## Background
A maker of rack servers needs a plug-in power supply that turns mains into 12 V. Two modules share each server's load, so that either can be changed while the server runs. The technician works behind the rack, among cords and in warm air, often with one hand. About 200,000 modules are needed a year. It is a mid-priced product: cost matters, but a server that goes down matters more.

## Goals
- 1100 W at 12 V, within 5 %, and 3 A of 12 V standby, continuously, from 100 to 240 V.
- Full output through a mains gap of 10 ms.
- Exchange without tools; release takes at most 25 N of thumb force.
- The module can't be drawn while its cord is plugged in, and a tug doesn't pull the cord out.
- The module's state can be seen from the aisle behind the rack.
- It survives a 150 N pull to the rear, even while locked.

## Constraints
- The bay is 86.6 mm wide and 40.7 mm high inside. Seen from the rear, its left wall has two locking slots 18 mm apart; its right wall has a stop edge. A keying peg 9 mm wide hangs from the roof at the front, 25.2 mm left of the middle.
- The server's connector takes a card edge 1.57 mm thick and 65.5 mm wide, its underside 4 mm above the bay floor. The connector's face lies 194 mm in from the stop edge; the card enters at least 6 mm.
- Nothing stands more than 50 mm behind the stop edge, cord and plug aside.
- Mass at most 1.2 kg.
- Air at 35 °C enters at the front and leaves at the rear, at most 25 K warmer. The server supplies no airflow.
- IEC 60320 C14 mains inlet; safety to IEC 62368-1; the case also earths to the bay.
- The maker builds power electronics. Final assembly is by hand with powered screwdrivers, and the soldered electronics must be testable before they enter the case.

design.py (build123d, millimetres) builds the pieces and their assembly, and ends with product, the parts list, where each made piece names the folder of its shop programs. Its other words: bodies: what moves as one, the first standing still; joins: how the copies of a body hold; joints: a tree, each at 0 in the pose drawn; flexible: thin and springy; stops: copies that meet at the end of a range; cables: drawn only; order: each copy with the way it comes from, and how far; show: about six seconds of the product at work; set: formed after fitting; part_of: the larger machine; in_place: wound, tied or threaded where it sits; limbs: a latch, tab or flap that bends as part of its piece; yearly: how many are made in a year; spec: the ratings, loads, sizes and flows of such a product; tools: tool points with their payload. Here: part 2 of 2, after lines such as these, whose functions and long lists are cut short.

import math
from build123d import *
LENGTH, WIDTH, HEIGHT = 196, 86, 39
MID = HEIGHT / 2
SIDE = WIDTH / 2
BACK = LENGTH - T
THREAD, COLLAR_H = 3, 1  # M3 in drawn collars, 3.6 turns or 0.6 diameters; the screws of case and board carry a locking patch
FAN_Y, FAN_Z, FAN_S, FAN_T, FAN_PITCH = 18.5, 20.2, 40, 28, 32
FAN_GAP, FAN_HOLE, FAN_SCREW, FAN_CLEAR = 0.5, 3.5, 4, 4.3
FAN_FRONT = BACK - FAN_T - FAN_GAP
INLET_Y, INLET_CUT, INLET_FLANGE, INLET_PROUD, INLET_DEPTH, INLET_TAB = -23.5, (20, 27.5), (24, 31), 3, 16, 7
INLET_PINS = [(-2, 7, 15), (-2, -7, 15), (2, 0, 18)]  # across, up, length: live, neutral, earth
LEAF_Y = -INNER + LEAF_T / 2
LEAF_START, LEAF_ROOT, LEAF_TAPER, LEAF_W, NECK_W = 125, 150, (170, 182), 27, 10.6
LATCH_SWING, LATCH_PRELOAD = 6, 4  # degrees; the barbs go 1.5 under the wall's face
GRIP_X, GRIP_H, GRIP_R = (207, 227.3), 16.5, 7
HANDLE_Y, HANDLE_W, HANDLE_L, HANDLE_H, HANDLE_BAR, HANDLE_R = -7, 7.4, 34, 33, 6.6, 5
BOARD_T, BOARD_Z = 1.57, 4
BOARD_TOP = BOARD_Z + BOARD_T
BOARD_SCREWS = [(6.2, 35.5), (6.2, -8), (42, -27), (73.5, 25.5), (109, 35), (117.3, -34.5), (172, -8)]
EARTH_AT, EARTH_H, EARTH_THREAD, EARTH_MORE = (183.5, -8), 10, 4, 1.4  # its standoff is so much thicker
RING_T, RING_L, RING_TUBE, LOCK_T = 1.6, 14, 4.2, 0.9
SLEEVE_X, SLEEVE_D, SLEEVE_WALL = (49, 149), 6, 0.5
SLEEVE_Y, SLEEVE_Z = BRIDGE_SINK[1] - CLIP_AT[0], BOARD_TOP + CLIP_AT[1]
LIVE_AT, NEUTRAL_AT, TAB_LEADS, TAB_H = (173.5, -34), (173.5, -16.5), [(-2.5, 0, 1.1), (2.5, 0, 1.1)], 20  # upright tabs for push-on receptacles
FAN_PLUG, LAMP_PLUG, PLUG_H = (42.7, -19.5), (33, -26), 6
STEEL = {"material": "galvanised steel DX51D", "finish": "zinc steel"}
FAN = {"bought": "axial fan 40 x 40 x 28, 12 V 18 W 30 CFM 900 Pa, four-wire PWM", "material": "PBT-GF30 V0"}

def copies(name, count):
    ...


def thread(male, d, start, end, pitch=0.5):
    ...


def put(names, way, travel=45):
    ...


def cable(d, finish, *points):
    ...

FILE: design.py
def sleeved(y, z):
    """A lead's way through the sleeve, off its middle by y and z."""
    return [((x, SLEEVE_Y + y, SLEEVE_Z + z), AHEAD) for x in SLEEVE_X[::-1]]


ABOVE, BEHIND, AHEAD, DOWNWARD = (0, 0, 1), (1, 0, 0), (-1, 0, 0), (0, 0, -1)

LIVE_TAB, NEUTRAL_TAB, EARTH_TAB = [(LENGTH - INLET_DEPTH - INLET_TAB + 1, INLET_Y + y, MID + z) for y, z, _ in INLET_PINS]
UPRIGHT = ["Transformer-1", "Output choke-1", "Boost choke-1", "Bulk capacitor-1", *copies("Bus bar", 2), *copies("Filter choke", 2), *copies("Output capacitor", 6)]
STANDOFFS = copies("Standoff", len(BOARD_SCREWS)) + ["Earth standoff-1"]
PFC_PARTS = ["Boost diode-1", "Boost MOSFET-1", "Rectifier-1"]

product = {
    "name": "1100 W hot-swap server power supply",
    "yearly": 200000,

    "pieces": {
        "Base": {"folder": "base", **STEEL, "set": True},
        "Cover": {"folder": "cover", **STEEL},
        "Earthing spring": {"folder": "earthing_spring", "material": "stainless spring steel 301", "finish": "stainless steel", "flexible": True},
        "Rear panel": {"folder": "rear_panel", **STEEL},
        "Latch": {"folder": "latch", "material": "stainless spring steel 301", "finish": "stainless steel"},
        "Grip": {"folder": "grip", "material": "PC-ABS V0", "finish": "#e8602f plastic"},
        "Handle": {"folder": "handle", "material": "PC", "finish": "clear"},
        "Wrap": {"folder": "wrap", "material": "PC V0", "finish": "black plastic", "flexible": True},
        "Liner": {"folder": "liner", "material": "PC V0", "finish": "black plastic", "flexible": True},
        "Main board": {"folder": "main_board", "material": "FR4"},
        "Control card": {"folder": "control_card", "material": "FR4"},
        "Standby card": {"folder": "standby_card", "material": "FR4"},
        "PFC heat sink": {"folder": "pfc_sink", "material": "aluminium 6063-T6", "finish": "aluminium"},
        "Bridge heat sink": {"folder": "bridge_sink", "material": "aluminium 6063-T6", "finish": "aluminium"},
        "Bus bar": {"folder": "bus_bar", "material": "copper", "finish": "tin"},
        "Bus link": {"folder": "bus_link", "material": "copper", "finish": "tin"},
        "Gap pad": {"bought": "thermal gap pad 12 x 36 x 3.5, 3 W/mK, V0, self-adhesive", "material": "silicone", "finish": "#8fa3b8 rubber", "grams": 4},
        "Lead sleeve": {"bought": "silicone and glass-fibre sleeving 5 x 0.5 x 100, 4 kV, V0", "material": "silicone", "finish": "black rubber", "grams": 1.5},
        "Cord strap": {"bought": "hook-and-loop cord strap 12 x 200", "material": "fabric", "finish": "black fabric", "grams": 2},
        "Fan frame": {**FAN, "finish": "#2e2e32 plastic", "grams": 22},
        "Fan rotor": {**FAN, "finish": "black plastic", "grams": 28},
        "Inlet": {"bought": "IEC appliance inlet C14, 15 A 250 V, snap-in, 0.8 mm panel, solder tabs", "material": "PA6 V0", "finish": "black plastic", "grams": 11},
        "Status LED": {"bought": "LED 3 mm, green and amber, 20 mA", "material": "epoxy", "finish": "green plastic", "grams": 0.2},
        "Control header": {"bought": "right-angle pin header 1 x 32, 1.27 mm pitch", "material": "brass", "finish": "black plastic", "grams": 1},
        "Standby header": {"bought": "right-angle pin header 1 x 9 with two pins drawn, 2 mm pitch", "material": "brass", "finish": "black plastic", "grams": 0.2},
        "Boost diode": {"bought": "SiC diode 650 V 10 A, insulated TO-220, 4 W", "finish": "black plastic", "grams": 2},
        "Boost MOSFET": {"bought": "MOSFET 650 V 37 mOhm, insulated TO-3PF, 13 W", "finish": "black plastic", "grams": 6},
        "Rectifier": {"bought": "bridge rectifier GBU 25 A 600 V, 18 W", "finish": "black plastic", "grams": 4},
        "Bridge MOSFET": {"bought": "MOSFET 650 V 190 mOhm, insulated TO-220, 4 W", "finish": "black plastic", "grams": 2},
        "Transformer": {"bought": "ferrite transformer PQ32, 22 : 1 + 1 turns, 100 kHz, loss 12 W", "material": "ferrite and copper", "finish": "#d8d070 plastic", "grams": 110},
        "Output choke": {"bought": "toroidal choke 1.5 uH 100 A, loss 6 W", "material": "iron powder and copper", "finish": "copper", "grams": 45},
        "Boost choke": {"bought": "toroidal choke 270 uH 13 A, loss 8 W", "material": "iron powder and copper", "finish": "copper", "grams": 65},
        "Filter choke": {"bought": "common-mode choke 2 x 3 mH 14 A, loss 2 W", "material": "ferrite and copper", "finish": "copper", "grams": 25},
        "Bulk capacitor": {"bought": "electrolytic capacitor 680 uF 450 V, 30 x 50, 105 C", "material": "aluminium", "finish": "#4a2c26 plastic", "grams": 55},
        "Output capacitor": {"bought": "electrolytic capacitor 2200 uF 16 V, 10 x 25, 105 C", "material": "aluminium", "finish": "#1f5c52 plastic", "grams": 3},
        "Standoff": {"bought": "flare-in standoff M3 x 4 for 0.8 sheet", "set": True, "material": "steel", "finish": "zinc steel", "threads": thread(False, THREAD, BOARD_Z, 0)},
        "Earth standoff": {"bought": "flare-in standoff M4 x 10 for 0.8 sheet", "set": True, "material": "steel", "finish": "zinc steel", "threads": thread(False, EARTH_THREAD, EARTH_H, 0, 0.7)},
        "Earth terminal": {"bought": "bare ring terminal 2.5 mm2, M4", "material": "copper", "finish": "tin", "grams": 1.2},
        "Earth washer": {"bought": "spring lock washer M4, DIN 127 B, 4.1 x 7.6 x 0.9", "material": "zinc steel", "finish": "zinc steel"},
        "Earth screw": {"bought": "ISO7045 M4x8"},
        "Board screw": {"bought": "ISO7045 M3x5"},
        "Sink screw": {"bought": "ISO7045 M3x5"},
        "Device screw": {"bought": "ISO7045 M3x8"},
        "Case screw": {"bought": "undercut countersunk cross screw M3 x 3", "material": "steel", "finish": "nickel", "threads": thread(True, THREAD, -0.6, -3)},
        "Recess screw": {"bought": "undercut countersunk cross screw M3 x 5", "material": "steel", "finish": "nickel", "threads": thread(True, THREAD, -0.6, -5)},
        "Fan washer": {"bought": "rubber washer 4.3 x 8 x 1.5", "material": "rubber EPDM", "finish": "black rubber"},
        "Fan screw": {"bought": "thread-forming fan screw 4 x 10, pan head 6.6", "material": "steel", "finish": "nickel", "threads": thread(True, FAN_SCREW, 0, -10, -1.4)},
        "Handle screw": {"bought": "TAPPING 2.9x9.5"},
    },
    "bodies": {"case": ["Base-1"], "rotor": ["Fan rotor-1"]},
    "joins": [["Base-1", "Latch-1", "stake"], ["Grip-1", "Latch-1", "overmould"], ["Inlet-1", "Rear panel-1", "snap"], ["Status LED-1", "Rear panel-1", "glue"],
              ["Earthing spring-1", "Cover-1", "weld"], ["Gap pad-1", "Base-1", "glue"], ["Lead sleeve-1", "Bridge heat sink-1", "snap"],
              ["Liner-1", "Cover-1", "glue"], ["Control header-1", "Control card-1", "solder"],
              ["Cord strap-1", "Handle-1", "tie"],  # hook and loop, rolled up as shipped; in use it is wound round the cord as well
              *[[name, "Base-1", "stake"] for name in STANDOFFS],
              *[[name, "Main board-1", "glue"] for name in ("Transformer-1", "Output choke-1", "Boost choke-1", "Bulk capacitor-1", "Standby card-1")],  # too heavy for their leads alone
              *[[name, "Standby card-1", "solder"] for name in copies("Standby header", 2)],
              *[[name, "Main board-1", "solder"] for name in UPRIGHT + PFC_PARTS + copies("Bus link", 2) + copies("Bridge MOSFET", 4) + copies("Standby header", 2) + ["Control header-1"]]],
    "joints": [{"name": "fan", "type": "hinge", "on": "case", "moves": "rotor", "at": [BACK, FAN_Y, FAN_Z], "axis": [1, 0, 0]}],
    # The leaf bends in a curve, not about a hinge: about 13 N move the grip 6 and the barbs flush, and a harder push is borne by the inlet's flange
    "limbs": [{"name": "latch", "of": "Latch-1", "box": [[LEAF_ROOT, -SIDE - 5, -LEAF_W], [GRIP_X[1], INLET_Y, LEAF_W]], "at": [LEAF_ROOT, LEAF_Y, 0], "axis": [0, 0, 1],
               "range": [0, LATCH_SWING], "with": ["Grip-1"]}],
    "stops": [{"joint": "latch", "at": 0, "between": ["latch", "Base-1"]}, {"joint": "latch", "at": LATCH_SWING, "between": ["latch", "Rear panel-1"]}],
    "cables": [  # the mains wires are soldered and sleeved on the inlet before it is fitted, and pushed on to the board's tabs from above; the fan's four wires are one cord, and the plugs are left off
        cable(2.4, "brown plastic", (LIVE_TAB, AHEAD), ((167, -27.5, 30.5), ABOVE), ((170, -33, 34.5), BEHIND), ((*LIVE_AT, BOARD_TOP + TAB_H), DOWNWARD)),
        cable(2.4, "blue plastic", (NEUTRAL_TAB, AHEAD), ((166.5, -24, 19), ABOVE), ((169, -19.5, 33), (1, 1, 0)), ((*NEUTRAL_AT, BOARD_TOP + TAB_H), DOWNWARD)),
        cable(2.4, "#9acd32 plastic", (EARTH_TAB, AHEAD), ((165.5, -15, 17), (0, 1, -0.5)), ((EARTH_AT[0] - RING_L, EARTH_AT[1], EARTH_H + RING_TUBE / 2), BEHIND)),
        cable(2.6, "black plastic", ((FAN_FRONT + 3, FAN_Y - FAN_S / 2, 33), (0, -1, 0)), ((160, -13, 33), (-1, -1, 0)), *sleeved(0.9, 0), ((*FAN_PLUG, BOARD_TOP + PLUG_H), DOWNWARD)),
        *[cable(1, colour, ((BACK - 5, HANDLE_Y + side * 1.25, MID), AHEAD), ((172, -8, 30 + side), AHEAD), *sleeved(-1.2, side * 0.7),
                ((LAMP_PLUG[0] + side, LAMP_PLUG[1], BOARD_TOP + PLUG_H), DOWNWARD)) for side, colour in ((-1, "red plastic"), (1, "black plastic"))],
    ],
    "order": [
        {"put": ["Base-1"]},
        put(STANDOFFS, ABOVE, 12),
        {"group": "latch", "steps": [{"put": ["Latch-1"]}, put(["Grip-1"], BEHIND, 25)]},  # the grip is moulded in place
        {"put": ["@latch"], "path": [[0, 5, 0], [0, 0, 45]]},
        put(["Wrap-1"], ABOVE),
        put(["Gap pad-1"], ABOVE),
        {"group": "PFC stage", "steps": [{"put": ["PFC heat sink-1"]}, put(PFC_PARTS, (0, -1, 0), 12), put(copies("Device screw", 3), (0, -1, 0), 12)]},
        {"group": "bridge stage", "steps": [{"put": ["Bridge heat sink-1"]}, put(copies("Bridge MOSFET", 4), (0, 1, 0), 12), put(copies("Device screw", 7)[3:], (0, 1, 0), 12)]},
        {"group": "control", "steps": [{"put": ["Control card-1"]}, put(["Control header-1"], (0, 1, 0), 8)]},
        {"group": "standby", "steps": [{"put": ["Standby card-1"]}, put(copies("Standby header", 2), (0, -1, 0), 8)]},
        {"group": "board", "steps": [{"put": ["Main board-1"]}, put(copies("Bus link", 2), DOWNWARD, 5), *[put([f"@{name}"], ABOVE) for name in ("PFC stage", "bridge stage", "control", "standby")],
                                     put(copies("Sink screw", 4), DOWNWARD, 12), put(UPRIGHT, ABOVE)]},
        put(["@board"], ABOVE),
        put(copies("Board screw", len(BOARD_SCREWS)), ABOVE),
        {"group": "rear", "steps": [{"put": ["Rear panel-1"]}, put(["Handle-1"], BEHIND, 12), put(copies("Handle screw", 2) + ["Status LED-1"], AHEAD, 15), put(["Inlet-1"], BEHIND, 30),
                                    put(["Fan frame-1", "Fan rotor-1"], AHEAD, 15), put(copies("Fan washer", 4), BEHIND, 5), put(copies("Fan screw", 4), BEHIND, 12)]},
        put(["@rear"], ABOVE),
        put(["Case screw-6", "Case screw-7"], (0, 1, 0), 8),
        put(["Case screw-10", "Case screw-11"], DOWNWARD, 8),
        put(["Earth terminal-1"], ABOVE),
        put(["Earth washer-1"], ABOVE),
        put(["Earth screw-1"], ABOVE),
        put(["Lead sleeve-1"], ABOVE, 12),
        {"group": "lid", "steps": [{"put": ["Cover-1"]}, put(["Earthing spring-1", "Liner-1"], DOWNWARD, 5)]},
        put(["@lid"], ABOVE),
        put(["Case screw-1", "Case screw-3"], (0, -1, 0), 8),
        put(["Case screw-2", "Case screw-4", "Case screw-5"], (0, 1, 0), 8),
        put(["Case screw-8", "Case screw-9", "Recess screw-1"], ABOVE, 8),
        {"put": ["Cord strap-1"], "in_place": "wound"},
    ],
    "show": [{"light": True, "seconds": 0.5}, {"move": {"fan": 2160}, "seconds": 3, "steady": True}, {"light": False, "seconds": 0.5},
             {"move": {"latch": LATCH_SWING}, "seconds": 1}, {"move": {"latch": 0}, "seconds": 1}],
    "part_of": "rack server",
    "spec": {"size": [244.7, 90, 41], "grams": 1000, "volts": 230, "watts": 1100,  # any mains from 100 to 240 V; the watts are the output
             "mates": [["Inlet-1", "C14"], ["Rear panel-1", "fan 40 seat"], ["Fan frame-1", "fan 40"]],
             "swap": {"pull": [1, 0, 0], "grip": "Handle-1", "release": "latch", "tools": False},
             "air": {"in": [-1, 0, 0], "watts": 110, "rise": 18},
             "amps": {"Bus bar-1": 65, "Bus bar-2": 65, "Bus link-1": 46, "Bus link-2": 46},  # at most: a bank's rms current, and half the output; the planes beside them carry the rest
             "live": {name: 400 for name in PFC_PARTS + copies("Bridge MOSFET", 4) + ["Bulk capacitor-1"]},
             "loads": [{"on": "Handle-1", "newtons": 150, "way": [1, 0, 0]}, {"joint": "latch", "newtons": 30}]},
}
